Hello,

We sell construction toys online and want a wooden kit for children of eight and up that builds either a wind-up rover or a standing robot from one set of pieces. We expect to sell 20,000 a year. It must go together without glue, tools or batteries, and come apart again for the other form.

One winding should drive the rover at least 1.8 m over a smooth floor, and should also set the standing robot moving. Winding must take no more than 0.25 N m. The robot's arms should throw a soft pellet of up to 1 g at least 1 m. The robot has to fit a bookshelf space 280 mm high and 220 mm wide with its arms out, and weigh under 220 g. It must pass EN 71.

Most of our returns are for parts broken in the post or by rough play. No piece may be longer than 150 mm, so that the kit travels flat in a small carton, and the carton must survive a 1 m drop. We'd also like the toy to survive a child who keeps winding past the limit. A broken piece should be replaceable by letter.

We can pay 5 euros for a packed kit. The maker is a wooden-toy workshop with laser cutters that handle board up to 5 mm thick. Tooling money stretches to five small moulds at most, and there is labour for packing but none for assembly.

Please send us a proposal.

---

**What the winding has to deliver**

The hardest demands are 1.8 m of driven travel and a winding torque of 0.25 N m. A child will count and hold about three turns, so those turns must drive the whole distance. The pieces must also be flat, short and cheap, because nobody assembles anything at the factory.

A bought clockwork motor would do the job, but it takes a large share of 5 euros and can't be mended by letter. Rubber bands cost cents, post flat and show the child how the toy works.

**Three turns into nine**

On 75 mm wheels, three direct turns cover 3 × π × 75 = 0.71 m. Reaching 1.8 m that way needs 191 mm wheels, which don't suit a small rover. A 36-tooth gear driving two 12-tooth pinions makes nine wheel turns: 9 × π × 75 = 2.12 m. Wheels of 64 mm would only just reach the target.

Module 2.25 puts each axle 54 mm from the main shaft. Twelve teeth would be undercut, so the pinion has a profile shift of 0.3 and the gear gives it up. If one wheel jams, one gear tooth takes 0.25 N m / 40.5 mm = 6.2 N. Its root is about 3.7 mm wide in 3 mm board, and the stress is 6 × 6.2 × 5.5 / (3 × 3.7²) = 5 MPa, against roughly 25 MPa for MDF. The pinions are 5 mm thick, so end play uncovers little of the gear's face.

With the main shaft in line with the axles, the 85 mm gear would reach 5 mm below the wheels. I set the axles 100 mm apart and the shaft 20.4 mm above their line, which leaves the gear 15.4 mm over the floor.

A ratchet and pawl join shaft and gear. Without them, winding would drag the wheels backwards.

**One body, two ways up**

The rover's body stood on its gear side becomes the torso. Its cab sides become hip plate and shoulder plate, with 54 mm between them. The axles become legs, the belly the chest, and the deck a third support behind. A single back column for a 250 mm robot would break the 150 mm limit. Stacking legs, torso and neck keeps the longest piece, the rear support, at 136 mm.

Standing on flat wheels looks natural but costs torque. At 220 g, each leg carries up to 1.1 N, and a foam disc needs about 1.1 × 0.5 × 25 = 14 N mm to turn. I estimate 0.1 N m at the shaft on release, or 100 / 3 / 2 = 17 N mm per leg, falling from there, so the feet would soon stall. The robot therefore stands on its axle tips, where the friction radius is at most 5 mm, with the wheels 3.6 mm clear. It spins its feet on the spot and doesn't walk.

The rear support hangs on two posts of the hip plate. A forked brace keeps it from rocking.

**Bands that a child can wind**

Two bands, 140 × 1.6 × 1.1 mm, run doubled from hooks on the main shaft round both side walls to hooks in the second wall. I estimate 0.2 N m at three turns. Twice the section would need about 0.4 N m, over the brief's limit and over the 0.33 N m that I expect the shaft to bear.

The shaft's hooks lie 8 mm from mid-height and the wall seats 12 mm. The turns therefore wind on solid board beside the hooks, not over their fingers.

A slip clutch would have to hold 0.25 N m and let go below 0.33 N m. Dry wood friction varies more than that, so I leave a wooden one out, and the booklet must say three turns. A booklet won't save the shaft, so before release a click clutch of moulded polypropylene must go between neck and main shaft, with its release torque, new and worn, tested against the torque that breaks sample shafts. It takes the fifth mould and adds to the price of the kit. Collar, chin plate and paddle all lock the neck to the shaft now, so how the neck is held on and yet turns when the clutch lets go has still to be worked out. The model doesn't have this clutch yet.

**Round bearings for cross-shaped shafts**

Each shaft is two slotted 3 mm strips crossed into a plus, 13 mm across. It comes off the laser with no turning and keys the discs that turn with it. Run directly in a hole, its corners would scrape, so each shaft carries 20 mm polypropylene journals in 20.3 mm holes. Wood runs dry on them.

The main shaft has a journal in each plate. In the robot, a leg has only one plate to hold it. With 0.3 mm of play in 3 mm of board, a plain journal could let the foot wander 122 × 0.3 / 3 = 12 mm. A bayonet cap adds a second 23 mm flange, and with 0.3 mm of play between flanges and board, the cap's own included, the lean drops to 122 × 0.3 / 23 = 1.6 mm. The shaft through both pieces locks the cap.

**A head that winds, arms that throw**

The head is the winding handle. Its chin and the neck paddle have feet in a collar and chin plate keyed to the shaft, and a slit key snaps through neck and head from behind.

Each arm turns in a capped journal and swings about 152° between the two faces of the chest. A 32 mm band from its tail to a wall post throws it, with an estimated 0.11 N m when drawn in. The pellet should leave at about 8 m/s. Even at 1 g that is 0.5 × 0.001 × 8² = 0.03 J, and it is soft foam.

**Laser for wood, moulds only where things rub**

There are 25 designs in wood. Moulding them would take far more than five tools, so all are laser-cut from 3 and 5 mm MDF, which also lets me set slots to each batch of board. Most slots are 0.25 mm over their tabs, and bands on posts replace glue.

Four small pieces are moulded: journal, cap and the two halves of the pawl's plug. One journal serves seven places. Wheels, rings and pellets are die-cut from 10 mm EVA foam, and the wheels' cross holes are 0.8 mm under size to grip the axle. Fourteen rubber bands and five silicone O-rings are bought. There are no wires; band routes take their place.

**Building it on a table**

1. Stand the walls in the hip plate, close them with the shoulder plate, band the posts and cap the four single journals.
2. Build the shaft with neck and head, lower it in and hook the drive bands. Then fit the chest.
3. Stack the gearing under the hip plate.
4. Fit arms, legs and rear support.

A leg comes out after one ring and one washer. The pawl's plug doesn't open by hand once it has snapped, so gear, pawl and plug are replaced as one set.

**Against the brief**

- Driven run of 1.8 m: the gearing gives 2.12 m; friction is to be tested.
- Moving robot: to be tested.
- Winding at 0.25 N m: estimated 0.2, but bands that grip the wall edges hard could take it to 0.3. To be tested, with band life; if it passes 0.25, lighter bands must go in and the rover's run be tested with them.
- Pellet of 1 g over 1 m: to be tested.
- Height 280 mm: met, 250.5 mm. Width 220 mm: met, 192 mm with arms out.
- Mass under 220 g: met on an estimate of 185 g; to be weighed.
- Longest piece 150 mm: met, 136 mm.
- No glue, tools or batteries, and pieces replaceable: met, with gear and pawl replaced as one set.
- Both forms: not shown for the rover. The model assembles only the robot, so the rover must be built up from the same pieces and checked for clashes before release.
- Five moulds, 5 mm board, no factory assembly: met, with four moulds, or five with the clutch.
- Surviving overwinding: missed. The shaft should reach its limit between four and five turns, or soon after three if the bands grip hard.
- EN 71, rough play and the 1 m carton drop: to be tested. The small carton has still to be designed.
- 5 euros: not costed. Laser-cut MDF, the shared journal and bought bands serve it, but laser time for 20,000 kits a year, moulds, clutch, bought parts and packing must be priced first.

The head key's prongs also bend close to what board allows, and need a trial on first samples.

design.py (build123d, millimetres) builds the pieces and their assembly, and ends with product, the parts list, where each made piece names the folder of its shop programs. Its other words: bodies: what moves as one, the first standing still; joins: how the copies of a body hold; joints: a tree, each at 0 in the pose drawn; holds_by: the pair that keeps a setting, or hand, or load; stops: copies that meet at the end of a range; couples: gears, screws, belts and cables; followers: pushed along until they touch; springs: their two ends; order: each copy with the way it comes from, and how far; show: about six seconds of the product at work; beside: lies by the product; bends: pressed aside as the other moves; in_place: wound, tied or threaded where it sits; yearly: how many are made in a year; spec: the ratings, loads, sizes and flows of such a product; tools: tool points with their payload. Part 1 of 2:

FILE: design.py
"""Wind-up rover and robot kit of laser-cut fibreboard, built as the robot.

Turning the head clockwise winds two rubber bands onto the main shaft. Let go, the shaft drives the
large gear through a ratchet, and the gear spins both legs on the tips of their axles. An arm that is
drawn in and let go is flung out by the band on its tail, and slings the pellet out of its claw.
Right and left are the robot's own. A corner of a profile is (x, y) or (x, y, radius).
"""
from math import acos, asin, atan2, cos, degrees, hypot, radians, sin, sqrt, tan

from build123d import *


# Sheets and fits
THIN, THICK, FOAM = 3, 5, 10    # the two boards are set to each batch as it measures
PLAY = 0.25                     # a slot over its tab
SLOT = THIN + PLAY
SNUG = 0.1                      # a push fit, and a hole over the cut edges that centre it
DEEP_SLOT = 3.6                 # a wider slot, through the thick sheet of paddle and head
RUN = 0.3                       # an eye over its moulded journal or plug
FLOAT = 0.5                     # end play of a shaft that runs in both plates
SQUEEZE = 0.8                   # the cross hole of a wheel under its axle
LEAD_IN = 1.5                   # radius at the end of a post or shaft
BAND_W, BAND_T = 2.3, 1.2       # orange bands, as stretched
THROW_D = 1.8                   # a throw band twists between its two seats and is drawn round
DRIVE_W, DRIVE_T = 1.5, 1       # a strand of the pink bands, as stretched; the two lie side by side
CORD = 1.2                      # retaining rings
NOTCH = 1                       # depth of a seat for a band or ring
SEAT_W = BAND_W + 0.2
TEE_H = 2                       # head of a finger that takes a band

# Gearing
MODULE, PRESSURE_ANGLE = 2.25, 20
GEAR_TEETH, PINION_TEETH = 36, 12
CENTRES = MODULE * (GEAR_TEETH + PINION_TEETH) / 2
GEAR_D, PINION_D = 85, 33       # long teeth: the contact ratio is 1.5, and over 1 with every play taken up
SHIFT = 0.3                     # profile shift, onto the pinion and off the gear
THINNING = 0.15                 # off each tooth, for backlash
DOME, ROOT_GAP = 0.2, 0.5       # rounding of a tip, and the room over it

# Axes
LEG_X = 50                      # legs and shoulders, each side of the middle
SHAFT_Y = sqrt(CENTRES**2 - LEG_X**2)   # main shaft, behind the legs
RIGHT_CLAW, LEFT_CLAW = 220, 301    # the way the claws point
RIGHT_HIP, LEFT_HIP = 4, 128        # the way the hooked axle strips point, to the nearest tooth
GEAR_TURN = 53                      # the way the large gear stands; the legs go in at any tooth
WINDING_TURNS = 3               # a full winding; beyond it the drive stiffens fast

# Torso
TORSO_Z = 151                   # middle of the side walls
WALL_HALF = 27                  # half the room between hip plate and shoulder plate
HIP_Z = TORSO_Z - WALL_HALF - THIN
SHOULDER_Z = TORSO_Z + WALL_HALF
WALL_X = 24.5
FRONT_Y = -0.5                  # back of the chest plate
CHEST_Y = FRONT_Y - THIN        # its face
WALL_END = SHAFT_Y - FRONT_Y    # both ends of a side wall, from the main shaft
BACK_Y = SHAFT_Y + WALL_END
TAB = 20                        # width of a plain tab
POST_OUT = 5.5                  # a banded post stands this far out of its plate
POST_IN, WALL_POST = 15, 21     # edges of the front and rear posts, from a wall's middle
END_POST_IN, END_POST = 3, 13.5     # edges of the end posts, from the main shaft
TAB_GAP = (-0.5, 4)             # gap in one tab of a wall: at the front on the right, at the back on the left

# Seats and hooks of the drive bands
DRIVE_Z = 12                    # the bands, above and below the middle
DRIVE_SEAT, DRIVE_SEAT_W = 18, 3.4      # floor of their seats in the walls, from the main shaft, and their width
SHAFT_HOOK_Z = 8                # the main shaft's hooks lie nearer the middle, so the bands wind on solid board beside them
HOOK_W, HOOK_POCKET = 2.6, 1.7  # finger of a hook, and the slot behind it
HOOK_BARB, HOOK_TIP = 0.7, 1.5  # its barb leaves less than a band's thickness

# Hip plate and shoulder plate: the rover's cab sides
EYE_D, JOURNAL_D = 28.5, 20
FENDER_X, BONNET_Y, ROOF_Y = 55.5, BACK_Y + THIN, 66.5
CAB = [(LEG_X, CHEST_Y), (LEG_X + 1, 19, 1), (FENDER_X, 21, 1), (FENDER_X, BONNET_Y, 1), (26, BONNET_Y, 2), (10, ROOF_Y, 3),
       (-31, ROOF_Y, 3), (-35, 59, 1), (-41, 37, 5), (-41, 16, 5), (-LEG_X, 13), (-LEG_X, CHEST_Y)]
FENDER_WINDOW = [(31, 39.5, 0.5), (50, 39.5, 1), (50, 28, 1), (38, 28, 1)]
CAB_WINDOW = [(-24, 47.5, 1), (-19, BONNET_Y, 2), (-3.5, BONNET_Y, 1), (-1, 57, 1), (-17, 57, 3)]
QUARTER_WINDOW = [(2.5, BONNET_Y, 1), (14, BONNET_Y, 0.5), (4.5, 57, 0.5)]
LOUVRES, LOUVRE = [(-38, 45.5), (-36.5, 50.5), (-35, 55.5)], (10, 2.2)
EYE_LUG = [(44.5, -12), (43.5, -17, 0.5), (50.5, -17, 0.5), (49.5, -12)]

# Chest plate, from the middle of the torso; right halves
WAIST_X, COLLARBONE_X, WING_X = 23.5, 34, 38
LUG_X, LUG_Z = 23, 32           # inner edge of a band lug, and the floor of its notch
CHEST = [(20, -33.5, 9), (WAIST_X, -24.5), (30, -24.5, 4), (30, 8.5, 2), (WING_X, 17.5, 2), (WING_X, 26.5, 1), (COLLARBONE_X, 26.5, 1),
         (29.5, 36.5, 1), (LUG_X, 37, 1), (LUG_X, LUG_Z), (LUG_X - SEAT_W, LUG_Z), (LUG_X - SEAT_W, 37.5, 0.5), (9, 29.5, 3)]
BADGE_WINDOW = [(0, 16.5, 0.8), (7.5, 25, 0.8)]
BELLY_WINDOW = [(0, -20.5, 2), (8, -18.5, 1.5), (10, -14, 1), (4, -13, 1), (4, -7.5, 1), (13.5, -3.5, 1.5), (15.5, 2.5, 0.8), (0, -1.5, 2)]

# Rear support: the rover's deck, stood on its tail
SUPPORT_X = -9.5
HANGER_X, HANGER_W = 13, 9      # the two posts of the hip plate that it hangs on
DECK_Z = 72                     # midway between its two rows of slots for the walls
NOSE_Z = DECK_Z + FENDER_X
DECK = [(5, 9, 8), (14, 0, 3), (31, 0, 1), (31, 17), (33.5, 17), (33.5, 15, 0.5), (37, 15, 2), (37, 24, 2), (33.5, 24, 0.5),
        (33.5, 22), (31, 22), (31, 24.5, 1), (WALL_HALF, 27.5, 3), (WALL_HALF, NOSE_Z, 2)]
SEAT_SLOT_Z = 82                # the slot for the seat
HATCH_Z, HATCH = 65.5, (29.5, 20.5, 3)
SPOILER_X, SPOILER_Z, SPOILER_L, SPOILER_LEAN = 15, 26.5, 14, 26
BONNET_VENT = [(11, 104, 0.5), (19, 104, 0.5), (22, 110, 0.5), (14, 110, 0.5)]

# Brace of the rear support, from the support's face and the underside of the hip plate
BRACE_LAP, BRACE_REACH = 9, 27.5    # it is halved into the hip plate so far, and its fork reaches so far
BRACE = [(-BRACE_REACH, -6, 2), (-14, -10.5, 8), (THIN, -10.5), (THIN, -20, 1), (8, -20, 3), (15, -3, 10), (15, 18, 6), (-6, 18, 10),
         (-BRACE_REACH, 9, 2)]

# Moulded journals; with its cap, one grips a single plate between two flanges
FLANGE_D, FLANGE = 23, 1
DRAFT = 0.6                     # in degrees
JOURNAL_L = SLOT
JOURNAL_H = FLANGE + JOURNAL_L
LUG_IN, LUG_OUT = 5.9, 8.4      # bayonet lugs of a cap, from the axis
LUG_POST, LUG_TOE, LUG_PLAY = 13, 11, 1     # in degrees
LEDGE, TOE_H, TOE_PLAY = 1.6, 1.3, 0.05     # a toe lies under a ledge of the journal
TOE_Z = FLANGE + LEDGE + TOE_PLAY
POCKET_R = 0.3                  # corners of the journal's pockets

# Cross shafts: half widths across the plain part and across the shoulders
HALF, WIDE = 6.5, 9.5
SHOULDERS = 2 * (WALL_HALF + THIN - JOURNAL_L) + FLOAT      # on every shaft: they put a journal in each plate
TIP = 3.5                       # from the seat of a retaining ring to the shaft's end
SPACER_D, WASHER_D = 22.5, 24.5
SPACERS = 2 * THIN + THICK      # between a journal's flange and the gearing

# Axles, over the floor
HIP_JOURNAL_Z = HIP_Z - PLAY / 2 - FLANGE
PINION_Z = HIP_JOURNAL_Z - SPACERS - THICK
GRILLE_Z = PINION_Z - THIN      # the hip shoulder
HIP_WASHER_Z = HIP_JOURNAL_Z + JOURNAL_H + FLANGE
AXLE_TOP = HIP_WASHER_Z + THIN + TIP
ANKLE_Z = GRILLE_Z - SHOULDERS  # the ankle shoulder
# In the rover the foot end carries journal, spacers, pinion, foam ring, wheel and washer, and the hip end the same without
# spacers and pinion. In the robot the wheels rest on the foot end's ring, clear of the floor.
WHEEL_Z = ANKLE_Z - (JOURNAL_H + SPACERS + THICK + 2 * FOAM + THIN)
ANKLE = [(HALF, ANKLE_Z), (WIDE, ANKLE_Z, 0.5), (WIDE, 55, 4), (HALF, 59, 4)]
HOOKED_HIP = [(HALF, 84, 5), (5, 93, 0.5), (8, 89.5, 0.5), (WIDE, 89.5, 0.5)]
PLAIN_HIP = [(HALF, 85.5, 4), (WIDE, 89.5, 3)]
DIAMOND_X, DIAMOND_Z, DIAMOND = 5.5, 51.5, [(0, -2.5), (1.5, 0), (0, 2.5)]

# Main shaft
LOWER_JOURNAL_Z = TORSO_Z - SHOULDERS / 2 - JOURNAL_H
NECK_WASHER_Z = TORSO_Z + SHOULDERS / 2 + JOURNAL_H
DISC_D, DISC_Z = 35, LOWER_JOURNAL_Z - SPACERS
GEAR_Z = DISC_Z - PLAY / 2 - THIN
RATCHET_Z = DISC_Z - JOURNAL_H - THICK
SHAFT_WASHER_Z = RATCHET_Z - THIN
SHAFT_FOOT, SHAFT_TOP = SHAFT_WASHER_Z - TIP, 203
SHAFT_LAP = 127                 # where the slots of its two strips meet
WAIST = [(WIDE, -22, 2), (HALF, -18, 2), (HALF, 18, 2), (WIDE, 22, 2)]      # room for the wound bands

# Ratchet and pawl, in the gear's own axes
RATCHET_TEETH, RATCHET_TIP, RATCHET_ROOT, RATCHET_LAND = 12, 15, 12, 3      # the land in degrees
PIVOT_R, PIVOT_ANGLE = 23, 140  # the pawl keeps within 28.3 of the shaft and the grille halves stay beyond 29.5
PIVOT = (PIVOT_R * cos(radians(PIVOT_ANGLE)), PIVOT_R * sin(radians(PIVOT_ANGLE)))
PAWL_HUB_D, PAWL_BACK, PAWL_LIFT = 10.5, 18, 12                             # the lift in degrees
PAWL_Z = GEAR_Z - PLAY - THIN
PAWL_NOSE = [(PIVOT[0], 11), (-11, 13, 8), (-6.5, 13.6), (-0.1, RATCHET_ROOT + 0.1), (-0.1, 17, 1)]
FINGER_X, PAWL_BAND_Y = -8, 20.5                                            # where the band pulls the pawl
ANCHOR = (3, 8)                 # tongue of the gear that anchors this band
BAND_WINDOW = (-14, 19, 12, 27)                                             # round that tongue
PLUG_HEAD_D, PLUG_HEAD_H = 9.5, 2.5
SLEEVE_D, SLEEVE_L = 6, 2 * THIN + FLOAT
RIB_R, RIB_W = 4.2, 1.2         # keys the plug, so that it doesn't wear its hole in the gear
PLUG_BORE, RECESS_D, RECESS_Z = 3.6, 4.8, 0.8                               # the barbs open in the recess
PIN_D, PIN_L, PIN_FLATS, PIN_SLIT, PIN_HEAD_H = 3.4, 8.9, 2, 1.2, 1.8
BARB = 0.35                     # over the bore

# Neck and head
COLLAR_Z, COLLAR_W, COLLAR_BACK = NECK_WASHER_Z + THIN, 32, 10
CHIN_Z = COLLAR_Z + THICK
PADDLE_Y = -THIN / 2            # back of the paddle, from the main shaft
FACE_Y = PADDLE_Y - 2 * THICK   # face of the head
COLLAR_FRONT = FACE_Y - SNUG - THIN
TENON, CHIN_TENON = 14, 10      # feet of paddle and head, in chin plate and collar
PADDLE_TAB = 5.5                # tab of the main shaft, through the paddle
PADDLE = [(TENON / 2, -THICK, 1), (TENON / 2, SLOT), ((TAB + PLAY) / 2, SLOT), ((TAB + PLAY) / 2, 0), (15.5, 0, 0.5), (14, 3, 6),
          (14, 12.5, 4), (16.5, 15.5, 1), (16.5, 22.5, 1)]      # its waist is narrowed to pass between the rover's wheels
SHANK, CATCH, KEY_LIP = 18, 0.5, 2      # tab of the head key, its barbs, and what stands out of the mouth
SEAT_BACK = [(17.5, 0, 0.5), (17.5, 4.5, 3), (13.5, 4.5, 0.5), (11, 16, 3), (0, 17.5, 20)]
KEY_SLIT_X, KEY_SLIT_W, KEY_SLIT_END = 5, 1.5, 12
MOUTH_Z = 208
HEAD = [(CHIN_TENON / 2, COLLAR_Z + PLAY - MOUTH_Z, 1), (CHIN_TENON / 2, CHIN_Z + THIN - MOUTH_Z), (7.5, CHIN_Z + THIN - MOUTH_Z, 4),
        (14.5, -7, 6), (15, -0.5), (21.5, -0.5, 2), (22, 19, 3), (21.5, 20.5), (22.5, 23.5, 3),
        (20.5, 31, 1.5), (17.5, 31.5, 0.5), (17, 27, 1), (13, 28.5, 2), (11, 37, 0.5), (8.5, 37), (4.5, 42.5, 8)]
VISOR = [(3.5, 11, 2), (7, 7, 0.5), (16, 13, 1), (15.5, 18.5, 1), (11, 20, 2), (0, 17, 4)]
CREST = [(5.5, 29.5, 1), (0, 40, 1)]

# Arms, from the shoulder axis and the cap under the shoulder plate
ARM_Z = SHOULDER_Z - PLAY / 2 - FLANGE
SHOULDER_WASHER_Z = ARM_Z + FLANGE + JOURNAL_H
TAIL, TAIL_FINGER = 21, 3.5     # lever behind the shoulder, and its finger for the throw band
TAIL_ROOT, TAIL_SEAT = 14.5, -6         # near side and floor of the slot behind that finger
THROW_Z = ARM_Z + TAIL_SEAT + SEAT_W / 2
JAW_X, JAW_Z, JAW_GAP = 33, -28, 10.5
ARM = [(11.5, 0), (12, -8, 8), (23, -12.5, 10), (30, -10, 6), (39.5, -11.5, 2), (46.5, -19.5, 1.5), (45, JAW_Z + JAW_GAP / 2, 1),
       (JAW_X, JAW_Z + JAW_GAP / 2, 1), (JAW_X, JAW_Z - JAW_GAP / 2, 1), (39.5, -33.5, 2), (42, -37.5, 1), (33.5, -39.5, 5), (22, -35.5, 2),
       (18, -29, 8), (4, -20.5, 12), (-TAIL, -18.5, 1.5), (-TAIL, TAIL_SEAT), (-TAIL_ROOT, TAIL_SEAT), (-TAIL_ROOT, -3, 2), (-11.5, 0)]
ELBOW_SLIT = [(14.5, -17.5, 0.7), (5, -12, 2), (2.5, -9, 0.7), (1, -10.5, 0.7), (3.5, -13.5, 3), (13.5, -19.5, 0.7)]
JAW_SLIT = [(39, -19.5, 0.7), (39, -17.5, 0.7), (28.5, -17, 5), (23.5, -21, 2), (19, -19.5, 0.7), (18, -21.5, 0.7), (22.5, -23.5, 2),
            (23.5, -28.5, 0.7), (26, -28, 0.7), (26, -23, 4), (29.5, -19.5, 3)]
PELLET_D, PELLET_SLOT = 16, (4, 10)     # width and depth of the slot by which it straddles the arm

# Halves of the rover's grille, carried on the legs
GRILLE_EDGE = 12
GRILLE = [(GRILLE_EDGE, -21.5, 0.5), (GRILLE_EDGE, 5.5, 0.5), (6.5, 6, 1), (3, 10.5, 2), (-2, 11, 3), (-14, 4, 2), (-14, -9, 3),
          (-7.5, -13.5, 3), (-0.5, -21.5, 2)]
BARS, BAR_PITCH, BARS_Y, BAR_GAP = 4, 3.3, -13, (10, 1.5)

# Feet
WHEEL_D, RING_D, RING_BORE = 75, 31, 14.5
SPOKES = 6
WHEEL_WINDOW = [(0, 20, 0.8), (2.5, 23, 2), (8, 25, 0.8), (4.5, 27.5, 6)]
WHEEL_DIAMOND_R = 18.5
WHEEL_DIAMOND = [(0, -3.3, 1.5), (4, 0, 1.5), (0, 3.3, 1.5)]
WHEEL_CORE_D = 5.2              # round core of the cross punch
TREAD_R, TREAD_DEPTH = 5, 0.7


def outline(*corners):
    """A face through these corners."""
    face = Face(Wire.make_polygon([c[:2] for c in corners]))
    for x, y, radius in (c for c in corners if len(c) == 3):
        face = face.fillet_2d(radius, [face.vertices().sort_by_distance((x, y, 0))[0]])
    return face if face.normal_at().Z > 0 else -face


def on_side(side, corners):
    return [(side * c[0], *c[1:]) for c in corners]


def both_sides(*half):
    """A face that is symmetric about the y axis, from the corners of its right half."""
    return outline(*half, *on_side(-1, [c for c in reversed(half) if c[0]]))


def turned(corners):
    """The same corners with x and y exchanged."""
    return [(c[1], c[0], *c[2:]) for c in corners]


def box(x0, y0, x1, y1):
    return [(x0, y0), (x1, y0), (x1, y1), (x0, y1)]


def polar(radius, angle):
    return radius * cos(radians(angle)), radius * sin(radians(angle))


def cross_hole(play=PLAY, end_play=SNUG):
    """The hole that keys a disc on a cross shaft; the strips' cut edges centre it."""
    arm, web = HALF + end_play / 2, (THIN + play) / 2
    return both_sides((web, -arm), (web, -web), (arm, -web), (arm, web), (web, web), (web, arm))


def tab(left, right, root, way):
    """A tab that ends flush with its plate; it points along way * y."""
    return [(left, root), (right, root), (right, root + way * THIN, 0.5), (left, root + way * THIN, 0.5)]


def post(inner, outer, root, way):
    """A post that goes through a plate, with a seat for a band on its outer side; it points along way * y."""
    seat = outer - NOTCH if outer > inner else outer + NOTCH
    face, lip, end = (root + way * (THIN + h) for h in (0, SEAT_W, POST_OUT))
    return [(inner, root), (outer, root), (outer, face), (seat, face), (seat, lip), (outer, lip), (outer, end, LEAD_IN), (inner, end, LEAD_IN)]


def hook_slot(edge, beyond, seat, way):
    """The slot that leaves a barbed hook for a drive band at y = way * seat; the hook's back lies at x = edge."""
    inner, floor = edge - HOOK_W, edge - HOOK_W - HOOK_POCKET
    root, barb = seat + DRIVE_SEAT_W / 2, seat - DRIVE_SEAT_W / 2
    end, mouth = barb - HOOK_TIP, barb - HOOK_TIP - HOOK_POCKET
    slot = [(floor, root), (inner, root), (inner, barb), (inner - HOOK_BARB, barb), (inner - HOOK_BARB, end, 1), (edge, end, 1), (edge, root),
            (beyond, root), (beyond, mouth), (floor, mouth, 1.5)]
    return outline(*[(x, way * y, *radius) for x, y, *radius in slot])


def tee(left, right, root, lip):
    """A finger that points along y, with a head that keeps a band on."""
    return [(right, root), (right, lip), (right + NOTCH, lip), (right + NOTCH, lip + TEE_H, 1),
            (left - NOTCH, lip + TEE_H, 1), (left - NOTCH, lip), (left, lip), (left, root)]


# ---------------------------------------------------------------- torso

def cab_side(chest_half):
    """What hip plate and shoulder plate share: two axle eyes, the main bearing and slots for the walls."""
    with BuildSketch() as side:
        add(outline(*CAB))
        add(outline(*box(-chest_half, CHEST_Y, chest_half, FRONT_Y)), mode=Mode.SUBTRACT)
        with GridLocations(2 * LEG_X, 0, 2, 1):
            Circle(EYE_D / 2)
        with Locations((-LEG_X, 0), (LEG_X, 0), (0, SHAFT_Y)):
            Circle((JOURNAL_D + RUN) / 2, mode=Mode.SUBTRACT)
        with Locations((0, SHAFT_Y)):
            with GridLocations(2 * WALL_X, END_POST + END_POST_IN, 2, 2):
                Rectangle(SLOT, END_POST - END_POST_IN + PLAY, mode=Mode.SUBTRACT)
        add(outline(*FENDER_WINDOW), mode=Mode.SUBTRACT)
        with Locations(*LOUVRES):
            SlotOverall(*LOUVRE, mode=Mode.SUBTRACT)
    return side.sketch


def make_hip_plate():
    with BuildPart() as plate:
        with BuildSketch():
            add(cab_side(WAIST_X))
            add(outline(*tab(-TAB / 2, TAB / 2, FRONT_Y, -1)))
            for s in (-1, 1):
                hanger = SUPPORT_X + s * HANGER_X
                add(outline(*post(hanger - s * HANGER_W / 2, hanger + s * HANGER_W / 2, ROOF_Y, 1)))
                add(outline(*on_side(s, EYE_LUG)))
            with Locations((SUPPORT_X, ROOF_Y)):
                Rectangle(SLOT, 2 * BRACE_LAP, mode=Mode.SUBTRACT)
        extrude(amount=THIN)
    return plate.part


def make_shoulder_plate():
    with BuildPart() as plate:
        with BuildSketch():
            add(cab_side(COLLARBONE_X + 0.5))
            add(outline(*CAB_WINDOW), mode=Mode.SUBTRACT)
            add(outline(*QUARTER_WINDOW), mode=Mode.SUBTRACT)
        extrude(amount=THIN)
    return plate.part


def make_side_wall():
    """x runs from the main shaft toward the parted tab, y up from the middle."""
    with BuildPart() as wall:
        with BuildSketch():
            Rectangle(2 * WALL_END, 2 * WALL_HALF)
            add(outline(*turned(tab(-TAB / 2, TAB / 2, -WALL_END, -1))))
            add(outline(*turned(tab(-TAB / 2, TAB_GAP[0], WALL_END, 1))))
            add(outline(*turned(tab(TAB_GAP[1], TAB / 2, WALL_END, 1))))
            for s in (-1, 1):
                for way in (-1, 1):
                    add(outline(*turned(post(s * POST_IN, s * WALL_POST, way * WALL_END, way))))
                    add(outline(*post(way * END_POST_IN, way * END_POST, s * WALL_HALF, s)))
                with Locations((-WALL_END, s * DRIVE_Z)):
                    Rectangle(2 * (WALL_END - DRIVE_SEAT), DRIVE_SEAT_W, mode=Mode.SUBTRACT)
                add(hook_slot(DRIVE_SEAT, WALL_END, DRIVE_Z, s), mode=Mode.SUBTRACT)
        extrude(amount=THIN)
    return wall.part


def make_chest_plate():
    with BuildPart() as chest:
        with BuildSketch():
            add(both_sides(*CHEST))
            add(both_sides(*BADGE_WINDOW), mode=Mode.SUBTRACT)
            add(both_sides(*BELLY_WINDOW), mode=Mode.SUBTRACT)
            with Locations((0, -WALL_HALF - THIN / 2)):
                Rectangle(TAB + PLAY, SLOT, mode=Mode.SUBTRACT)
            with GridLocations(2 * WALL_X, 0, 2, 1):
                Rectangle(SLOT, TAB + PLAY, mode=Mode.SUBTRACT)
            with Locations((-WALL_X, sum(TAB_GAP) / 2)):
                Rectangle(SLOT, TAB_GAP[1] - TAB_GAP[0] - PLAY)
            with GridLocations(2 * WALL_X, POST_IN + WALL_POST, 2, 2):
                Rectangle(SLOT, WALL_POST - POST_IN + PLAY, mode=Mode.SUBTRACT)
        extrude(amount=THIN)
    return chest.part


def make_rear_support():
    """In the rover the two posts on its nose carry the grille halves."""
    rows = [(0, DECK_Z - WALL_X), (0, DECK_Z + WALL_X)]
    with BuildPart() as deck:
        with BuildSketch():
            add(both_sides(*DECK))
            with Locations((0, HATCH_Z)):
                RectangleRounded(*HATCH, mode=Mode.SUBTRACT)
            with Locations((0, SEAT_SLOT_Z)):
                Rectangle(SHANK + PLAY, SLOT, mode=Mode.SUBTRACT)
            with Locations(*rows):
                Rectangle(TAB + PLAY, SLOT, mode=Mode.SUBTRACT)
                with GridLocations(POST_IN + WALL_POST, 0, 2, 1):
                    Rectangle(WALL_POST - POST_IN + PLAY, SLOT, mode=Mode.SUBTRACT)
            for s in (-1, 1):
                add(outline(*post(s * (GRILLE_EDGE - HALF), s * (GRILLE_EDGE + HALF), NOSE_Z, 1)))
                with Locations((s * SPOILER_X, SPOILER_Z)):
                    Rectangle(SLOT, SPOILER_L, rotation=s * SPOILER_LEAN, mode=Mode.SUBTRACT)
                with Locations((s * HANGER_X, HIP_Z + THIN / 2)):
                    Rectangle(HANGER_W + PLAY, SLOT, mode=Mode.SUBTRACT)
                add(outline(*on_side(s, BONNET_VENT)), mode=Mode.SUBTRACT)
        extrude(amount=THIN)
    return deck.part


def make_support_brace():
    # two forks at a right angle, over the support's nose and over the hip plate, keep the support from rocking
    low, high, nose = -SNUG / 2, THIN + SNUG / 2, NOSE_Z - HIP_Z
    over_plate = [(-BRACE_LAP, low), (-BRACE_LAP, high), (1 - BRACE_REACH, high), (-BRACE_REACH, high + 0.5), (-BRACE_REACH, low - 0.5),
                  (1 - BRACE_REACH, low)]
    with BuildPart() as brace:
        with BuildSketch():
            add(outline(*BRACE))
            add(outline(*over_plate), mode=Mode.SUBTRACT)
            add(outline(*box(low, -HIP_Z, high, nose)), mode=Mode.SUBTRACT)
            with Locations((THIN, THIN / 2)):       # the support band passes through here
                RectangleRounded(2 * (SEAT_W + PLAY), THIN + 2 * BAND_T + 2 * PLAY, 0.5, mode=Mode.SUBTRACT)
        extrude(amount=THIN)
    return brace.part


# ---------------------------------------------------------------- shafts and discs

def tip(seat, end):
    """Corners of a shaft's end, from the seat of its ring outward."""
    lip = seat + (CORD + 0.1) * (1 if end > seat else -1)
    return [(HALF, seat), (HALF - NOTCH, seat), (HALF - NOTCH, lip), (HALF, lip), (HALF, end, LEAD_IN)]


def halving(closed, mouth):
    """The slot by which two strips cross, with a lead-in at its mouth."""
    way = 1 if mouth > closed else -1
    return both_sides((SLOT / 2, closed), (SLOT / 2, mouth - way), (SLOT / 2 + 0.5, mouth))


def axle_strip(hip, mouth):
    with BuildSketch() as strip:
        add(both_sides(*reversed(tip(WHEEL_Z, 0)), *ANKLE, *hip, (WIDE, GRILLE_Z), (HALF, GRILLE_Z), *tip(AXLE_TOP - TIP, AXLE_TOP)))
        add(halving(AXLE_TOP / 2, mouth), mode=Mode.SUBTRACT)
        with Locations((-DIAMOND_X, DIAMOND_Z), (DIAMOND_X, DIAMOND_Z)):
            add(both_sides(*DIAMOND), mode=Mode.SUBTRACT)
    return strip.sketch


def make_hooked_axle_strip():
    with BuildPart() as strip:
        extrude(axle_strip(HOOKED_HIP, AXLE_TOP), amount=THIN)
    return strip.part


def make_plain_axle_strip():
    with BuildPart() as strip:
        extrude(axle_strip(PLAIN_HIP, 0), amount=THIN)
    return strip.part


def main_strip(middle, mouth):
    """y runs up from the middle of the torso."""
    with BuildSketch() as strip:
        add(both_sides(*reversed(tip(SHAFT_WASHER_Z - TORSO_Z, SHAFT_FOOT - TORSO_Z)), *middle, (HALF, SHAFT_TOP - TORSO_Z, LEAD_IN)))
        add(halving(SHAFT_LAP - TORSO_Z, mouth - TORSO_Z), mode=Mode.SUBTRACT)
    return strip.sketch


def make_hook_strip():
    # half of the main shaft, with a hook for each drive band on opposite edges and a tab for the paddle
    with BuildPart() as strip:
        with BuildSketch():
            add(main_strip([], SHAFT_FOOT))
            with PolarLocations(0, 2):
                add(hook_slot(HALF, WIDE, SHAFT_HOOK_Z, 1), mode=Mode.SUBTRACT)
            add(outline(*box(-HALF, COLLAR_Z - TORSO_Z, PADDLE_Y, SHAFT_TOP - PADDLE_TAB - TORSO_Z)), mode=Mode.SUBTRACT)
        extrude(amount=THIN)
    return strip.part


def make_neck_strip():
    # the other half of the main shaft, with the shoulders for its two journals
    shoulder = SHOULDERS / 2
    with BuildPart() as strip:
        extrude(main_strip([(HALF, -shoulder), (WIDE, -shoulder), *WAIST, (WIDE, shoulder), (HALF, shoulder)], SHAFT_TOP), amount=THIN)
    return strip.part


def sectors(start, end, play=0):
    """Four like parts of a ring between the arms of the cross; the angles count from their diagonals."""
    with BuildSketch() as ring:
        with PolarLocations(0, 4, start_angle=45):
            add(outline((0, 0), polar(JOURNAL_D, start), polar(JOURNAL_D, end)))
        Circle(LUG_OUT + play, mode=Mode.INTERSECT)
        Circle(LUG_IN - play, mode=Mode.SUBTRACT)
        if play:
            fillet(ring.vertices(), POCKET_R)
    return ring.sketch


def make_journal():
    """A flanged bush that turns with its shaft; z = 0 is the back of its flange."""
    # the flange, and four pockets with a ledge for the lugs of a cap
    pocket, body, lean = LUG_POST / 2 + LUG_TOE + LUG_PLAY, JOURNAL_D / 2, JOURNAL_H * tan(radians(DRAFT))
    with BuildPart() as journal:
        with BuildSketch(Plane.XZ):
            add(outline((0, 0), (FLANGE_D / 2, 0), (FLANGE_D / 2, FLANGE, 0.2), (body, FLANGE), (body - lean, JOURNAL_H - 0.3),
                        (body - 0.3, JOURNAL_H), (0, JOURNAL_H)))
        revolve(axis=Axis.Z)
        extrude(cross_hole(PLAY + 2 * lean, SNUG + 2 * lean), amount=JOURNAL_H, taper=DRAFT, mode=Mode.SUBTRACT)
        extrude(sectors(-pocket, pocket, SNUG + lean), amount=JOURNAL_H - LEDGE, taper=DRAFT, mode=Mode.SUBTRACT)
        extrude(sectors(-pocket, pocket - LUG_TOE, SNUG + lean), amount=JOURNAL_H, taper=DRAFT, mode=Mode.SUBTRACT)
    return journal.part


def cap_toes():
    return sectors(-LUG_POST / 2 - LUG_TOE, -LUG_POST / 2)


def make_journal_cap():
    # the second flange: it is turned into the journal's bayonet, and the shaft through both then keeps it from turning back
    with BuildPart() as cap:
        with BuildSketch():
            Circle(FLANGE_D / 2)
            add(cross_hole(), mode=Mode.SUBTRACT)
            add(cap_toes(), mode=Mode.SUBTRACT)     # windows, through which the mould forms the toes
        extrude(amount=FLANGE)
        extrude(sectors(-LUG_POST / 2, LUG_POST / 2), amount=TOE_Z + TOE_H)
        with BuildSketch(Plane.XY.offset(TOE_Z)):
            add(cap_toes())
        extrude(amount=TOE_H)
    return cap.part


def keyed_disc(diameter, thickness):
    with BuildPart() as disc:
        with BuildSketch():
            Circle(diameter / 2)
            add(cross_hole(), mode=Mode.SUBTRACT)
        extrude(amount=thickness)
    return disc.part


def make_thin_spacer():
    return keyed_disc(SPACER_D, THIN)


def make_thick_spacer():
    return keyed_disc(SPACER_D, THICK)


def make_gear_disc():
    return keyed_disc(DISC_D, THICK)


def make_washer():
    with BuildPart() as washer:
        with BuildSketch() as plan:
            RegularPolygon(WASHER_D / 2, 8)
            fillet(plan.vertices(), 2)
            add(cross_hole(), mode=Mode.SUBTRACT)
        extrude(amount=THIN)
    return washer.part


# ---------------------------------------------------------------- gearing

def spur(teeth, shift, diameter, mate):
    """A spur wheel with a tooth on +x and rounded tips; each flank is two arcs through points of the involute."""
    pitch, top, root = MODULE * teeth / 2, diameter / 2, CENTRES - mate / 2 - ROOT_GAP
    base, crown, step = pitch * cos(radians(PRESSURE_ANGLE)), top - DOME, 360 / teeth
    radii = [base + (crown - base) * (k / 4) ** 2 for k in range(5)]

    def involute(r):
        return degrees(tan(acos(base / r)) - acos(base / r))

    def half(r):
        return step / 4 + degrees((shift * MODULE * tan(radians(PRESSURE_ANGLE)) - THINNING / 2) / pitch) + involute(pitch) - involute(r)

    with BuildSketch() as wheel:
        with BuildLine():
            for at in (k * step for k in range(teeth)):
                for s in (-1, 1):
                    flank = [polar(r, at + s * half(r)) for r in radii]
                    Line(polar(root, at + s * half(base)), flank[0])
                    ThreePointArc(*flank[:3])
                    ThreePointArc(*flank[2:])
                ThreePointArc(polar(crown, at - half(crown)), polar(top, at), polar(crown, at + half(crown)))
                ThreePointArc(polar(root, at + half(base)), polar(root - DOME, at + step / 2), polar(root, at + step - half(base)))
        make_face()
    return wheel.sketch


def make_large_gear():
    with BuildPart() as gear:
        with BuildSketch():
            add(spur(GEAR_TEETH, -SHIFT, GEAR_D, PINION_D))
            Circle((JOURNAL_D + RUN) / 2, mode=Mode.SUBTRACT)
            with Locations(PIVOT):
                Circle((SLEEVE_D + RUN) / 2, mode=Mode.SUBTRACT)
                Rectangle(RIB_R + RUN / 2, RIB_W + RUN, align=(Align.MIN, Align.CENTER), mode=Mode.SUBTRACT)
            add(outline(*[(*corner, 2) for corner in box(*BAND_WINDOW)]), mode=Mode.SUBTRACT)
            add(outline(*tee(*ANCHOR, BAND_WINDOW[1], PAWL_BAND_Y + SEAT_W / 2)))
        extrude(amount=THIN)
    return gear.part


def make_pinion():
    with BuildPart() as pinion:
        with BuildSketch():
            add(spur(PINION_TEETH, SHIFT, PINION_D, GEAR_D))
            add(cross_hole(), mode=Mode.SUBTRACT)
        extrude(amount=THICK)
    return pinion.part


def make_ratchet():
    # drives the pawl anticlockwise and slips under it clockwise
    tooth = [(RATCHET_TIP, -RATCHET_LAND), (RATCHET_TIP, 0), (RATCHET_ROOT, 0)]
    with BuildPart() as ratchet:
        with BuildSketch():
            add(outline(*[polar(r, GEAR_TURN + 360 * k / RATCHET_TEETH + lag) for k in range(RATCHET_TEETH) for r, lag in tooth]))
            add(cross_hole(), mode=Mode.SUBTRACT)
        extrude(amount=THICK)
    return ratchet.part


def make_pawl():
    # hangs under the gear with its nose in a tooth; the band pulls on its finger
    finger = tee(FINGER_X - THIN / 2, FINGER_X + THIN / 2, PAWL_BACK, PAWL_BAND_Y + SEAT_W / 2)
    with BuildPart() as pawl:
        with BuildSketch():
            add(outline(*PAWL_NOSE, *finger, (PIVOT[0], PAWL_BACK + 1.5)))
            with Locations(PIVOT):
                Circle(PAWL_HUB_D / 2)
                Circle((SLEEVE_D + RUN) / 2, mode=Mode.SUBTRACT)
        extrude(amount=THIN)
    return pawl.part


def make_female_plug():
    """The pawl's pivot; z = 0 is the underside of its head."""
    head, sleeve, bore, recess = PLUG_HEAD_D / 2, SLEEVE_D / 2, PLUG_BORE / 2, RECESS_D / 2
    with BuildPart() as plug:
        with BuildSketch(Plane.XZ):
            add(outline((recess + 0.1, PLUG_HEAD_H), (head - 0.1, PLUG_HEAD_H, 1.5), (head, 0), (sleeve, 0, 0.3), (sleeve - 0.1, -SLEEVE_L, 0.3),
                        (bore + 0.3, -SLEEVE_L), (bore, 0.3 - SLEEVE_L), (bore, RECESS_Z), (recess, RECESS_Z, 0.2)))
        revolve(axis=Axis.Z)
        with BuildSketch():
            add(outline((recess, -RIB_W / 2), (RIB_R, -RIB_W / 2, 0.3), (RIB_R, RIB_W / 2, 0.3), (recess, RIB_W / 2)))
        extrude(amount=PLAY - THIN)
    return plug.part


def make_male_plug():
    # a split pin that snaps through the female plug from below and keeps the pawl on
    head, pin, barb, catch = PLUG_HEAD_D / 2, PIN_D / 2, PLUG_BORE / 2 + BARB, SLEEVE_L + RECESS_Z + 0.1
    with BuildPart() as plug:
        with BuildSketch(Plane.XZ):
            add(outline((0, 0), (pin, 0), (pin, catch), (barb, catch), (barb, catch + 0.3), (pin - 0.4, PIN_L), (0, PIN_L)))
        revolve(axis=Axis.Z)
        with BuildSketch(Plane.XZ):
            Rectangle(PLUG_HEAD_D, PIN_L, align=(Align.CENTER, Align.MIN))
            with Locations((0, PIN_L)):
                SlotOverall(2 * (PIN_L - PIN_SLIT), PIN_SLIT, rotation=90, mode=Mode.SUBTRACT)
        extrude(amount=PIN_FLATS / 2, both=True, mode=Mode.INTERSECT)
        with BuildSketch(Plane.XZ):     # both faces of the head slope, to leave the mould sideways
            add(outline((0, -PIN_HEAD_H), (head, 0.2 - PIN_HEAD_H, 0.2), (head, -0.1), (0, 0.1)))
        revolve(axis=Axis.Z)
    return plug.part


# ---------------------------------------------------------------- neck and head

def neck_hole():
    """Goes over the main shaft, and takes the feet of paddle and head in front of it."""
    with BuildSketch() as hole:
        add(cross_hole())
        with Locations((0, PADDLE_Y - THICK / 2)):
            Rectangle(TENON + SNUG, THICK + PLAY)
        with Locations((0, FACE_Y + THICK / 2)):
            Rectangle(CHIN_TENON + SNUG, THICK + PLAY)
    return hole.sketch


def make_collar():
    """Holds both feet against the main shaft. In the rover it is the seat, and the head key stands in its long slot."""
    with BuildPart() as collar:
        with BuildSketch():
            add(both_sides((COLLAR_W / 2, COLLAR_FRONT, 6), (COLLAR_W / 2, COLLAR_BACK, 6)))
            add(neck_hole(), mode=Mode.SUBTRACT)
            Rectangle(SHANK + PLAY, SLOT, mode=Mode.SUBTRACT)
        extrude(amount=THICK)
    return collar.part


def make_chin_plate():
    """Lies on the collar, under the paddle; the chin is tenoned through it."""
    with BuildPart() as plate:
        with BuildSketch():
            add(both_sides((TAB / 2, COLLAR_FRONT, 4), (TAB / 2, WIDE, 3)))
            add(neck_hole(), mode=Mode.SUBTRACT)
        extrude(amount=THIN)
    return plate.part


def make_paddle():
    """The rover's winding key, and the robot's neck; y = 0 stands on the collar."""
    with BuildPart() as paddle:
        with BuildSketch():
            add(both_sides(*PADDLE))
            with Locations((0, SHAFT_TOP - PADDLE_TAB / 2 - CHIN_Z)):
                Rectangle(DEEP_SLOT, PADDLE_TAB + PLAY, mode=Mode.SUBTRACT)
            with Locations((0, MOUTH_Z - CHIN_Z)):
                Rectangle(SHANK + 2 * (CATCH + PLAY), DEEP_SLOT, mode=Mode.SUBTRACT)
        extrude(amount=THICK)
    return paddle.part


def make_head():
    """The origin is the middle of the mouth."""
    with BuildPart() as head:
        with BuildSketch():
            add(both_sides(*HEAD))
            add(both_sides(*VISOR), mode=Mode.SUBTRACT)
            add(both_sides(*CREST), mode=Mode.SUBTRACT)
            Rectangle(SHANK + SNUG, DEEP_SLOT, mode=Mode.SUBTRACT)
        extrude(amount=THICK)
    return head.part


def make_head_key():
    """The back of the rover's seat. Its slit tab snaps through paddle and mouth from behind, and is pinched to come out."""
    side, barb, face = SHANK / 2, (SHANK + SNUG) / 2 + CATCH, -2 * THICK - SNUG
    with BuildPart() as key:
        with BuildSketch():
            add(both_sides((side - 0.3, face - KEY_LIP, 0.3), (barb, face - 0.5), (barb, face), (side, face), (side, 0), *SEAT_BACK))
            with Locations((-KEY_SLIT_X, KEY_SLIT_END), (KEY_SLIT_X, KEY_SLIT_END)):
                RectangleRounded(KEY_SLIT_W, 3 * KEY_SLIT_END, 0.7, align=(Align.CENTER, Align.MAX), mode=Mode.SUBTRACT)
        extrude(amount=THIN)
    return key.part


# ---------------------------------------------------------------- limbs

def make_arm():
    seat = SHOULDER_WASHER_Z + THIN - ARM_Z
    lip = seat + SEAT_W
    with BuildPart() as arm:
        with BuildSketch():
            add(outline(*ARM))
            add(outline(*tee(-TAIL, TAIL_FINGER - TAIL, TAIL_SEAT, TAIL_SEAT + SEAT_W)))
            add(both_sides((HALF, 0), (HALF, seat), (HALF - NOTCH, seat), (HALF - NOTCH, lip)))
            with BuildLine():
                ThreePointArc((-HALF, lip), (0, lip + HALF - 0.5), (HALF, lip))
                Line((HALF, lip), (-HALF, lip))
            make_face()
            add(outline(*ELBOW_SLIT), mode=Mode.SUBTRACT)
            add(outline(*JAW_SLIT), mode=Mode.SUBTRACT)
        extrude(amount=THIN)
    return arm.part


def make_pellet():
    # lies loose in a claw with its slot over the arm, which drives it round until it slides out at the open end
    width, depth = PELLET_SLOT
    with BuildPart() as pellet:
        with BuildSketch():
            Circle(PELLET_D / 2)
            with Locations((-PELLET_D / 2, 0)):
                RectangleRounded(2 * depth, width, 1, mode=Mode.SUBTRACT)
        extrude(amount=FOAM)
    return pellet.part


def make_grille_half():
    with BuildPart() as grille:
        with BuildSketch():
            add(outline(*GRILLE))
            add(cross_hole(), mode=Mode.SUBTRACT)
            with Locations((GRILLE_EDGE, BARS_Y)):
                with GridLocations(0, BAR_PITCH, 1, BARS):
                    SlotOverall(*BAR_GAP, mode=Mode.SUBTRACT)
        extrude(amount=THIN)
    return grille.part


def make_wheel():
    with BuildPart() as wheel:
        with BuildSketch():
            Circle(WHEEL_D / 2)
            add(cross_hole(-SQUEEZE, -SQUEEZE), mode=Mode.SUBTRACT)
            Circle(WHEEL_CORE_D / 2, mode=Mode.SUBTRACT)
            with PolarLocations(0, SPOKES):
                add(both_sides(*WHEEL_WINDOW), mode=Mode.SUBTRACT)
            with PolarLocations(WHEEL_DIAMOND_R, SPOKES):
                add(both_sides(*WHEEL_DIAMOND), mode=Mode.SUBTRACT)
            with PolarLocations(WHEEL_D / 2 + TREAD_R - TREAD_DEPTH, SPOKES):
                Circle(TREAD_R, mode=Mode.SUBTRACT)
        extrude(amount=FOAM)
    return wheel.part


def make_foam_ring():
    with BuildPart() as ring:
        with BuildSketch():
            Circle(RING_D / 2)
            Circle(RING_BORE / 2, mode=Mode.SUBTRACT)
        extrude(amount=FOAM)
    return ring.part


# ---------------------------------------------------------------- bought bands and rings, drawn as they are stretched

def taut(points):
    """The points that a band round all of them touches, in order."""
    hull = []
    for run in (sorted(points), sorted(points, reverse=True)):
        chain = []
        for p in map(Vector, run):
            while len(chain) > 1 and (chain[-1] - chain[-2]).cross(p - chain[-2]).Z <= 0:
                chain.pop()
            chain.append(p)
        hull += [(p.X, p.Y) for p in chain[:-1]]
    return hull


def strand(corners, thickness):
    """What a band round these corners covers, seen along its width."""
    inside = outline(*corners)
    with BuildSketch() as loop:
        add(inside)
        offset(amount=thickness)
        add(inside, mode=Mode.SUBTRACT)
    return loop.sketch


def band(corners, width=BAND_W):
    """An orange band that lies round these corners."""
    with BuildPart() as loop:
        extrude(strand(corners, BAND_T), amount=width)
    return loop.part


def post_band(low, high):
    """Round two posts whose outer edges lie at low and high."""
    return band(box(-THIN / 2, low + NOTCH, THIN / 2, high - NOTCH))


def make_chest_band():
    return post_band(-WALL_POST, WALL_POST)


def make_wall_band():
    return post_band(-END_POST, END_POST)


def make_support_band():
    return post_band(-HANGER_X - HANGER_W / 2, HANGER_X + HANGER_W / 2)


def make_drive_band():
    # one end on a hook of the main shaft; both strands run round the outside of both walls, to a hook in the second wall
    inner, outer = WALL_X - THIN / 2, WALL_X + THIN / 2
    meet = (inner - DRIVE_T, -DRIVE_SEAT)
    rise, level = DRIVE_Z - SHAFT_HOOK_Z, THIN / 2 + DRIVE_T
    slope = [(-level, rise), (level, rise), (meet[0] - DRIVE_T, 0), (inner, 0)]
    with BuildPart() as loop:
        with BuildSketch():     # a single strand round the shaft's hook, which slopes to the seat in the first wall
            add(strand(taut([*box(-THIN / 2, -HALF, THIN / 2, HOOK_W - HALF), meet]), DRIVE_T))
        extrude(amount=rise + DRIVE_W, both=True)
        with BuildSketch(Plane.XZ):
            add(outline(*[(x, z - DRIVE_W / 2) for x, z in slope], *[(x, z + DRIVE_W / 2) for x, z in reversed(slope)]))
        extrude(amount=WALL_END, both=True, mode=Mode.INTERSECT)
        with BuildSketch():     # the two strands, side by side
            add(strand(box(-outer, -DRIVE_SEAT, outer, DRIVE_SEAT), DRIVE_T))
            add(outline(*box(-outer - DRIVE_T, -DRIVE_SEAT - DRIVE_T, meet[0], HOOK_W - DRIVE_SEAT - DRIVE_T)), mode=Mode.SUBTRACT)
        extrude(amount=DRIVE_W, both=True)
        with BuildSketch():     # a single strand round the wall's hook
            add(strand(box(-outer, -DRIVE_SEAT, -inner, HOOK_W - DRIVE_SEAT), DRIVE_T))
        extrude(amount=DRIVE_W / 2, both=True)
    return loop.part


def make_upper_drive_band():
    # the same band; it slopes down to its hook where the lower one slopes up
    with BuildPart() as loop:
        add(make_drive_band())
        mirror(about=Plane.XY, mode=Mode.REPLACE)
    return loop.part


def make_pawl_band():
    # round the pawl's finger and the tongue of the gear
    left, right, low = FINGER_X - THIN / 2, FINGER_X + THIN / 2, PAWL_Z - GEAR_Z
    return band(taut(box(left, low, right, low + THIN) + box(ANCHOR[0], 0, ANCHOR[1], THIN)))


def draped(corners, lower_edge):
    """A band round these corners that isn't level: seen from the front, it follows this lower edge."""
    low, high = min(z for _, z in lower_edge), max(z for _, z in lower_edge)
    with BuildPart() as loop:
        with Locations((0, 0, low)):
            add(band(corners, high - low + BAND_W))
        with BuildSketch(Plane.XZ):
            add(outline(*lower_edge, *[(u, z + BAND_W) for u, z in reversed(lower_edge)]))
        extrude(amount=LEG_X, both=True, mode=Mode.INTERSECT)
    return loop.part


def across_arm(near, far, claw, out=0):
    """Corners of an arm's section between two distances from the shoulder axis, seen from above and grown by out."""
    return [(v.X, v.Y) for v in (Vector(c).rotate(Axis.Z, claw) for c in box(near - out, -THIN / 2 - out, far + out, THIN / 2 + out))]


def shoulder_band(side, claw):
    """Keeps an arm up in its eye: from the neck of its tab, over the washer and down to the chest's lug."""
    lug, drop = side * (LUG_X - LEG_X), TORSO_Z + LUG_Z - SHOULDER_WASHER_Z - THIN
    corners = taut([(lug, CHEST_Y), (lug, FRONT_Y), *across_arm(NOTCH - HALF, HALF - NOTCH, claw)])
    return draped(corners, [(side * WASHER_D / 2, 0), (-side * WASHER_D / 2, 0), (lug, drop), (lug - side * SEAT_W, drop)])

def make_right_shoulder_band():
    return shoulder_band(-1, RIGHT_CLAW)


def make_left_shoulder_band():
    return shoulder_band(1, LEFT_CLAW)


def throw_band(side, claw):
    """Round the finger of an arm's tail, and right round the wall's upper rear post, toward whose root it pulls."""
    r = THROW_D / 2 + 0.1
    inner, outer = WALL_X - LEG_X - THIN / 2 - r, WALL_X - LEG_X + THIN / 2 + r
    seat, top, bottom = BACK_Y + THIN + SEAT_W / 2, TORSO_Z + WALL_POST - NOTCH + r - THROW_Z, TORSO_Z + POST_IN - r - THROW_Z
    hull = taut([(outer, seat), *on_side(side, across_arm(-TAIL, TAIL_FINGER - TAIL, claw, r))])
    start = hull.index((outer, seat))
    finger = [(x, y, 0) for x, y in hull[start + 1:] + hull[:start]]
    way = [(outer, seat, top), (inner, seat, top), (inner, seat, bottom), (outer, seat, bottom), *finger]
    with BuildPart() as loop:
        with BuildLine() as path:
            FilletPolyline(*on_side(side, way), radius=r + 0.1, close=True)
        for run in path.edges():
            with BuildSketch(Plane(run @ 0, z_dir=run % 0)):
                Circle(THROW_D / 2)
            sweep(path=run)
    return loop.part


def make_right_throw_band():
    return throw_band(-1, RIGHT_CLAW)


def make_left_throw_band():
    return throw_band(1, LEFT_CLAW)


def make_retaining_ring():
    """An O-ring drawn over the four notches of a cross shaft."""
    arm, web = HALF - NOTCH, THIN / 2
    path = both_sides((web, -arm), (arm, -web), (arm, web), (web, arm)).outer_wire().offset_2d(CORD / 2 + 0.05)
    with BuildPart() as ring:
        with BuildSketch(Plane(path @ 0, z_dir=path % 0)):
            Circle(CORD / 2)
        sweep(path=path)
    return ring.part


# ---------------------------------------------------------------- places

RATIO = GEAR_TEETH / PINION_TEETH


def meshed(leg_x, near):
    """The angle of a pinion, close to near, at which it meshes with the large gear."""
    toward, step = degrees(atan2(-SHAFT_Y, leg_x)), 360 / PINION_TEETH
    angle = toward + 180 - step / 2 - RATIO * (GEAR_TURN - toward)
    return angle + step * round((near - angle) / step)


def up(z):
    return Location((0, 0, z))


def down(z):
    """Lays a piece upside down."""
    return Location((0, 0, z), (180, 0, 0))


def facing(y, z, x=0):
    """Stands a flat piece up to face the front, with its back at y."""
    return Location((x, y, z), (90, 0, 0))


def edgewise(x, z):
    """Stands a flat piece up from front to back, with its middle at x."""
    return Location(Plane((x - THIN / 2, 0, z), x_dir=(0, 1, 0), z_dir=(1, 0, 0)))


RIGHT_LEG = Location((-LEG_X, 0, 0), (0, 0, meshed(-LEG_X, RIGHT_HIP)))
LEFT_LEG = Location((LEG_X, 0, 0), (0, 0, meshed(LEG_X, LEFT_HIP)))
LEGS = (RIGHT_LEG, LEFT_LEG)
ARMS = (Location((-LEG_X, 0, 0), (0, 0, RIGHT_CLAW)), Location((LEG_X, 0, 0), (0, 0, LEFT_CLAW)))
SHAFT = Location((0, SHAFT_Y, 0))
GEAR = Location((0, SHAFT_Y, 0), (0, 0, GEAR_TURN))
WALLS = (-WALL_X, WALL_X)
GRIPS = [leg * up(HIP_JOURNAL_Z) for leg in LEGS] + [place * down(SHOULDER_WASHER_Z) for place in ARMS]     # journals with a cap
PELLETS = ((22, 48, 0), (41, 52, 0))    # they lie on the floor behind the left foot

if __name__ == "__main__":
    side_wall, wall_band, chest_band = make_side_wall(), make_wall_band(), make_chest_band()
    journal, washer, thin_spacer, thick_spacer = make_journal(), make_washer(), make_thin_spacer(), make_thick_spacer()
    hooked_strip, plain_strip, pinion, grille = make_hooked_axle_strip(), make_plain_axle_strip(), make_pinion(), make_grille_half()
    wheel, foam_ring, ring, arm, drive_band = make_wheel(), make_foam_ring(), make_retaining_ring(), make_arm(), make_drive_band()
    cap, pellet = make_journal_cap(), make_pellet()
    assembly = Compound(children=[
        up(HIP_Z) * make_hip_plate(),  # Hip plate-1
        up(SHOULDER_Z) * make_shoulder_plate(),  # Shoulder plate-1
        *[SHAFT * Rot(0, 0, turn) * edgewise(WALL_X, TORSO_Z) * side_wall for turn in (180, 0)],  # Side wall
        facing(FRONT_Y, TORSO_Z) * make_chest_plate(),  # Chest plate-1
        facing(ROOF_Y + THIN, 0, SUPPORT_X) * make_rear_support(),  # Rear support-1
        Location((0, ROOF_Y, 0)) * edgewise(SUPPORT_X, HIP_Z) * make_support_brace(),  # Support brace-1
        *[Location((x, SHAFT_Y, z)) * wall_band for z in (HIP_Z - BAND_W, SHOULDER_Z + THIN) for x in WALLS],  # Wall band
        *[facing(CHEST_Y, TORSO_Z, x) * chest_band for x in WALLS],  # Chest band
        facing(ROOF_Y + THIN + BAND_W, HIP_Z + THIN / 2, SUPPORT_X) * Rot(0, 0, 90) * make_support_band(),  # Support band-1
        SHAFT * up(TORSO_Z - DRIVE_Z) * drive_band,  # Drive band-1
        SHAFT * Location((0, 0, TORSO_Z + DRIVE_Z), (0, 0, 180)) * make_upper_drive_band(),  # Upper drive band-1
        SHAFT * edgewise(0, TORSO_Z) * make_hook_strip(),  # Hook strip-1
        SHAFT * facing(THIN / 2, TORSO_Z) * make_neck_strip(),  # Neck strip-1
        *[leg * facing(THIN / 2, 0) * hooked_strip for leg in LEGS],  # Hooked axle strip
        *[leg * edgewise(0, 0) * plain_strip for leg in LEGS],  # Plain axle strip
        *[place * journal for place in GRIPS],  # Journal
        *[SHAFT * place * journal for place in (up(DISC_Z - JOURNAL_H), up(LOWER_JOURNAL_Z), down(NECK_WASHER_Z))],  # Journal
        *[place * down(JOURNAL_H + FLANGE) * cap for place in GRIPS],  # Journal cap
        *[leg * up(HIP_WASHER_Z) * washer for leg in LEGS],  # Washer
        *[place * up(SHOULDER_WASHER_Z) * washer for place in ARMS],  # Washer
        *[SHAFT * up(z) * washer for z in (SHAFT_WASHER_Z, NECK_WASHER_Z)],  # Washer
        *[leg * up(HIP_JOURNAL_Z - k * THIN) * thin_spacer for leg in LEGS for k in (2, 1)],  # Thin spacer
        *[SHAFT * up(DISC_Z + THICK + k * THIN) * thin_spacer for k in (0, 1)],  # Thin spacer
        *[leg * up(PINION_Z + THICK) * thick_spacer for leg in LEGS],  # Thick spacer
        *[leg * up(PINION_Z) * pinion for leg in LEGS],  # Pinion
        RIGHT_LEG * Location((0, 0, GRILLE_Z), (0, 0, -90)) * grille,  # Grille half-1
        LEFT_LEG * Location((0, 0, PINION_Z), (0, 180, 0)) * grille,  # Grille half-2
        *[leg * Location((0, 0, WHEEL_Z + k * FOAM), (0, 0, 90 * (1 - k))) * wheel for leg in LEGS for k in (0, 1)],  # Wheel
        *[leg * up(WHEEL_Z + k * FOAM) * foam_ring for leg in LEGS for k in (2, 3)],  # Foam ring
        *[leg * up(HIP_WASHER_Z + THIN + CORD / 2) * ring for leg in LEGS],  # Retaining ring
        SHAFT * up(SHAFT_WASHER_Z - CORD / 2) * ring,  # Retaining ring-3
        RIGHT_LEG * up(WHEEL_Z - CORD / 2) * ring,  # Retaining ring-4
        LEFT_LEG * up(WHEEL_Z - CORD / 2) * ring,  # Retaining ring-5
        SHAFT * up(DISC_Z) * make_gear_disc(),  # Gear disc-1
        GEAR * up(GEAR_Z) * make_large_gear(),  # Large gear-1
        SHAFT * up(RATCHET_Z) * make_ratchet(),  # Ratchet-1
        GEAR * up(PAWL_Z) * make_pawl(),  # Pawl-1
        GEAR * Location((*PIVOT, GEAR_Z + THIN)) * make_female_plug(),  # Female plug-1
        GEAR * Location((*PIVOT, GEAR_Z + THIN - SLEEVE_L)) * make_male_plug(),  # Male plug-1
        GEAR * facing(PAWL_BAND_Y + BAND_W / 2, GEAR_Z) * make_pawl_band(),  # Pawl band-1
        SHAFT * up(COLLAR_Z) * make_collar(),  # Collar-1
        SHAFT * up(CHIN_Z) * make_chin_plate(),  # Chin plate-1
        SHAFT * facing(PADDLE_Y, CHIN_Z) * make_paddle(),  # Paddle-1
        SHAFT * facing(FACE_Y + THICK, MOUTH_Z) * make_head(),  # Head-1
        SHAFT * Location((0, PADDLE_Y, MOUTH_Z - THIN / 2)) * make_head_key(),  # Head key-1
        *[place * facing(THIN / 2, ARM_Z) * arm for place in ARMS],  # Arm
        Location((-LEG_X, 0, SHOULDER_WASHER_Z + THIN)) * make_right_shoulder_band(),  # Right shoulder band-1
        Location((LEG_X, 0, SHOULDER_WASHER_Z + THIN)) * make_left_shoulder_band(),  # Left shoulder band-1
        Location((-LEG_X, 0, THROW_Z)) * make_right_throw_band(),  # Right throw band-1
        Location((LEG_X, 0, THROW_Z)) * make_left_throw_band(),  # Left throw band-1
        *[Location(at) * pellet for at in PELLETS],  # Pellet
    ])


# ---------------------------------------------------------------- product

def copies(name, *numbers):
    return [f"{name}-{n}" for n in numbers]


def made(name, material, finish):
    return {"folder": name.lower().replace(" ", "_"), "material": material, "finish": finish}


def rubber(size, colour, grams):
    return {"bought": f"rubber band {size}", "material": "rubber NR", "finish": f"{colour} rubber", "grams": grams}


def put(names, way, travel):
    return {"put": names if isinstance(names, list) else [names], "from": list(way), "travel": travel}


def stretch(*names):
    return {"put": list(names), "in_place": "wound"}


def leg_body(n):
    return [*[f"{name}-{n}" for name in ("Hooked axle strip", "Plain axle strip", "Grille half", "Pinion", "Thick spacer", "Journal",
                                         "Journal cap", "Washer")], *copies("Retaining ring", n, n + 3),
            *[copy for name in ("Thin spacer", "Foam ring", "Wheel") for copy in copies(name, 2 * n - 1, 2 * n)]]


def grip_steps(n, flange_side, cap_side):
    """A journal goes into its eye, and the cap is turned home from the other side."""
    lock = {"at": point(GRIPS[n - 1], 0, 0, 0), "axis": list(cap_side), "angle": -LUG_TOE}
    return [put(f"Journal-{n}", flange_side, 10), {**put(f"Journal cap-{n}", cap_side, 10), "turn": lock}]


def leg_steps(n):
    stack = [f"Grille half-{n}", f"Pinion-{n}", f"Thick spacer-{n}", *copies("Thin spacer", 2 * n - 1, 2 * n)]
    foot = copies("Foam ring", 2 * n, 2 * n - 1) + copies("Wheel", 2 * n, 2 * n - 1)
    return [{"group": f"leg {n}", "steps": [{"put": [f"Hooked axle strip-{n}"]}, put(f"Plain axle strip-{n}", ABOVE, 135),
                                            *[put(name, ABOVE, 35) for name in stack], *[put(name, BELOW, 50) for name in foot],
                                            stretch(f"Retaining ring-{n + 3}")]},
            put(f"@leg {n}", BELOW, 35), put(f"Washer-{n}", ABOVE, 10), stretch(f"Retaining ring-{n}")]


def arm_steps(n, side):
    return [{"put": [f"Arm-{n}"], "path": [[0, 0, -18], [0, -80, 0]]}, put(f"Washer-{n + 2}", ABOVE, 15),
            stretch(f"{side} shoulder band-1", f"{side} throw band-1")]


def point(place, *at):
    return list((place * Location(at)).position)


ABOVE, BELOW, AHEAD, BEHIND = (0, 0, 1), (0, 0, -1), (0, -1, 0), (0, 1, 0)
BOARD = ["Hip plate", "Shoulder plate", "Side wall", "Chest plate", "Rear support", "Support brace", "Hook strip", "Neck strip",
         "Hooked axle strip", "Plain axle strip", "Washer", "Thin spacer", "Thick spacer", "Gear disc", "Pinion", "Large gear", "Ratchet",
         "Pawl", "Grille half", "Collar", "Chin plate", "Paddle", "Head", "Head key", "Arm"]
DRIVE_BANDS = ["Drive band-1", "Upper drive band-1"]
ORANGE, PINK = "#f0793c", "#e8587a"

# An arm swings out until its tail meets the back of the chest's wing, and in until its elbow meets the front.
WING = LEG_X - WING_X
TAIL_STOP = degrees(asin(THIN / 2 / hypot(WING, FRONT_Y)) + atan2(FRONT_Y, WING))
ELBOW_STOP = degrees(asin(THIN / 2 / hypot(WING, CHEST_Y)) - atan2(CHEST_Y, WING))
RIGHT_SWING = [round(180 + TAIL_STOP - RIGHT_CLAW), round(360 - ELBOW_STOP - RIGHT_CLAW)]
LEFT_SWING = [round(180 + ELBOW_STOP - LEFT_CLAW), round(360 - TAIL_STOP - LEFT_CLAW)]

product = {
    "name": "Wooden 2-in-1 wind-up rover and robot kit, built as the robot",
    "yearly": 20000,
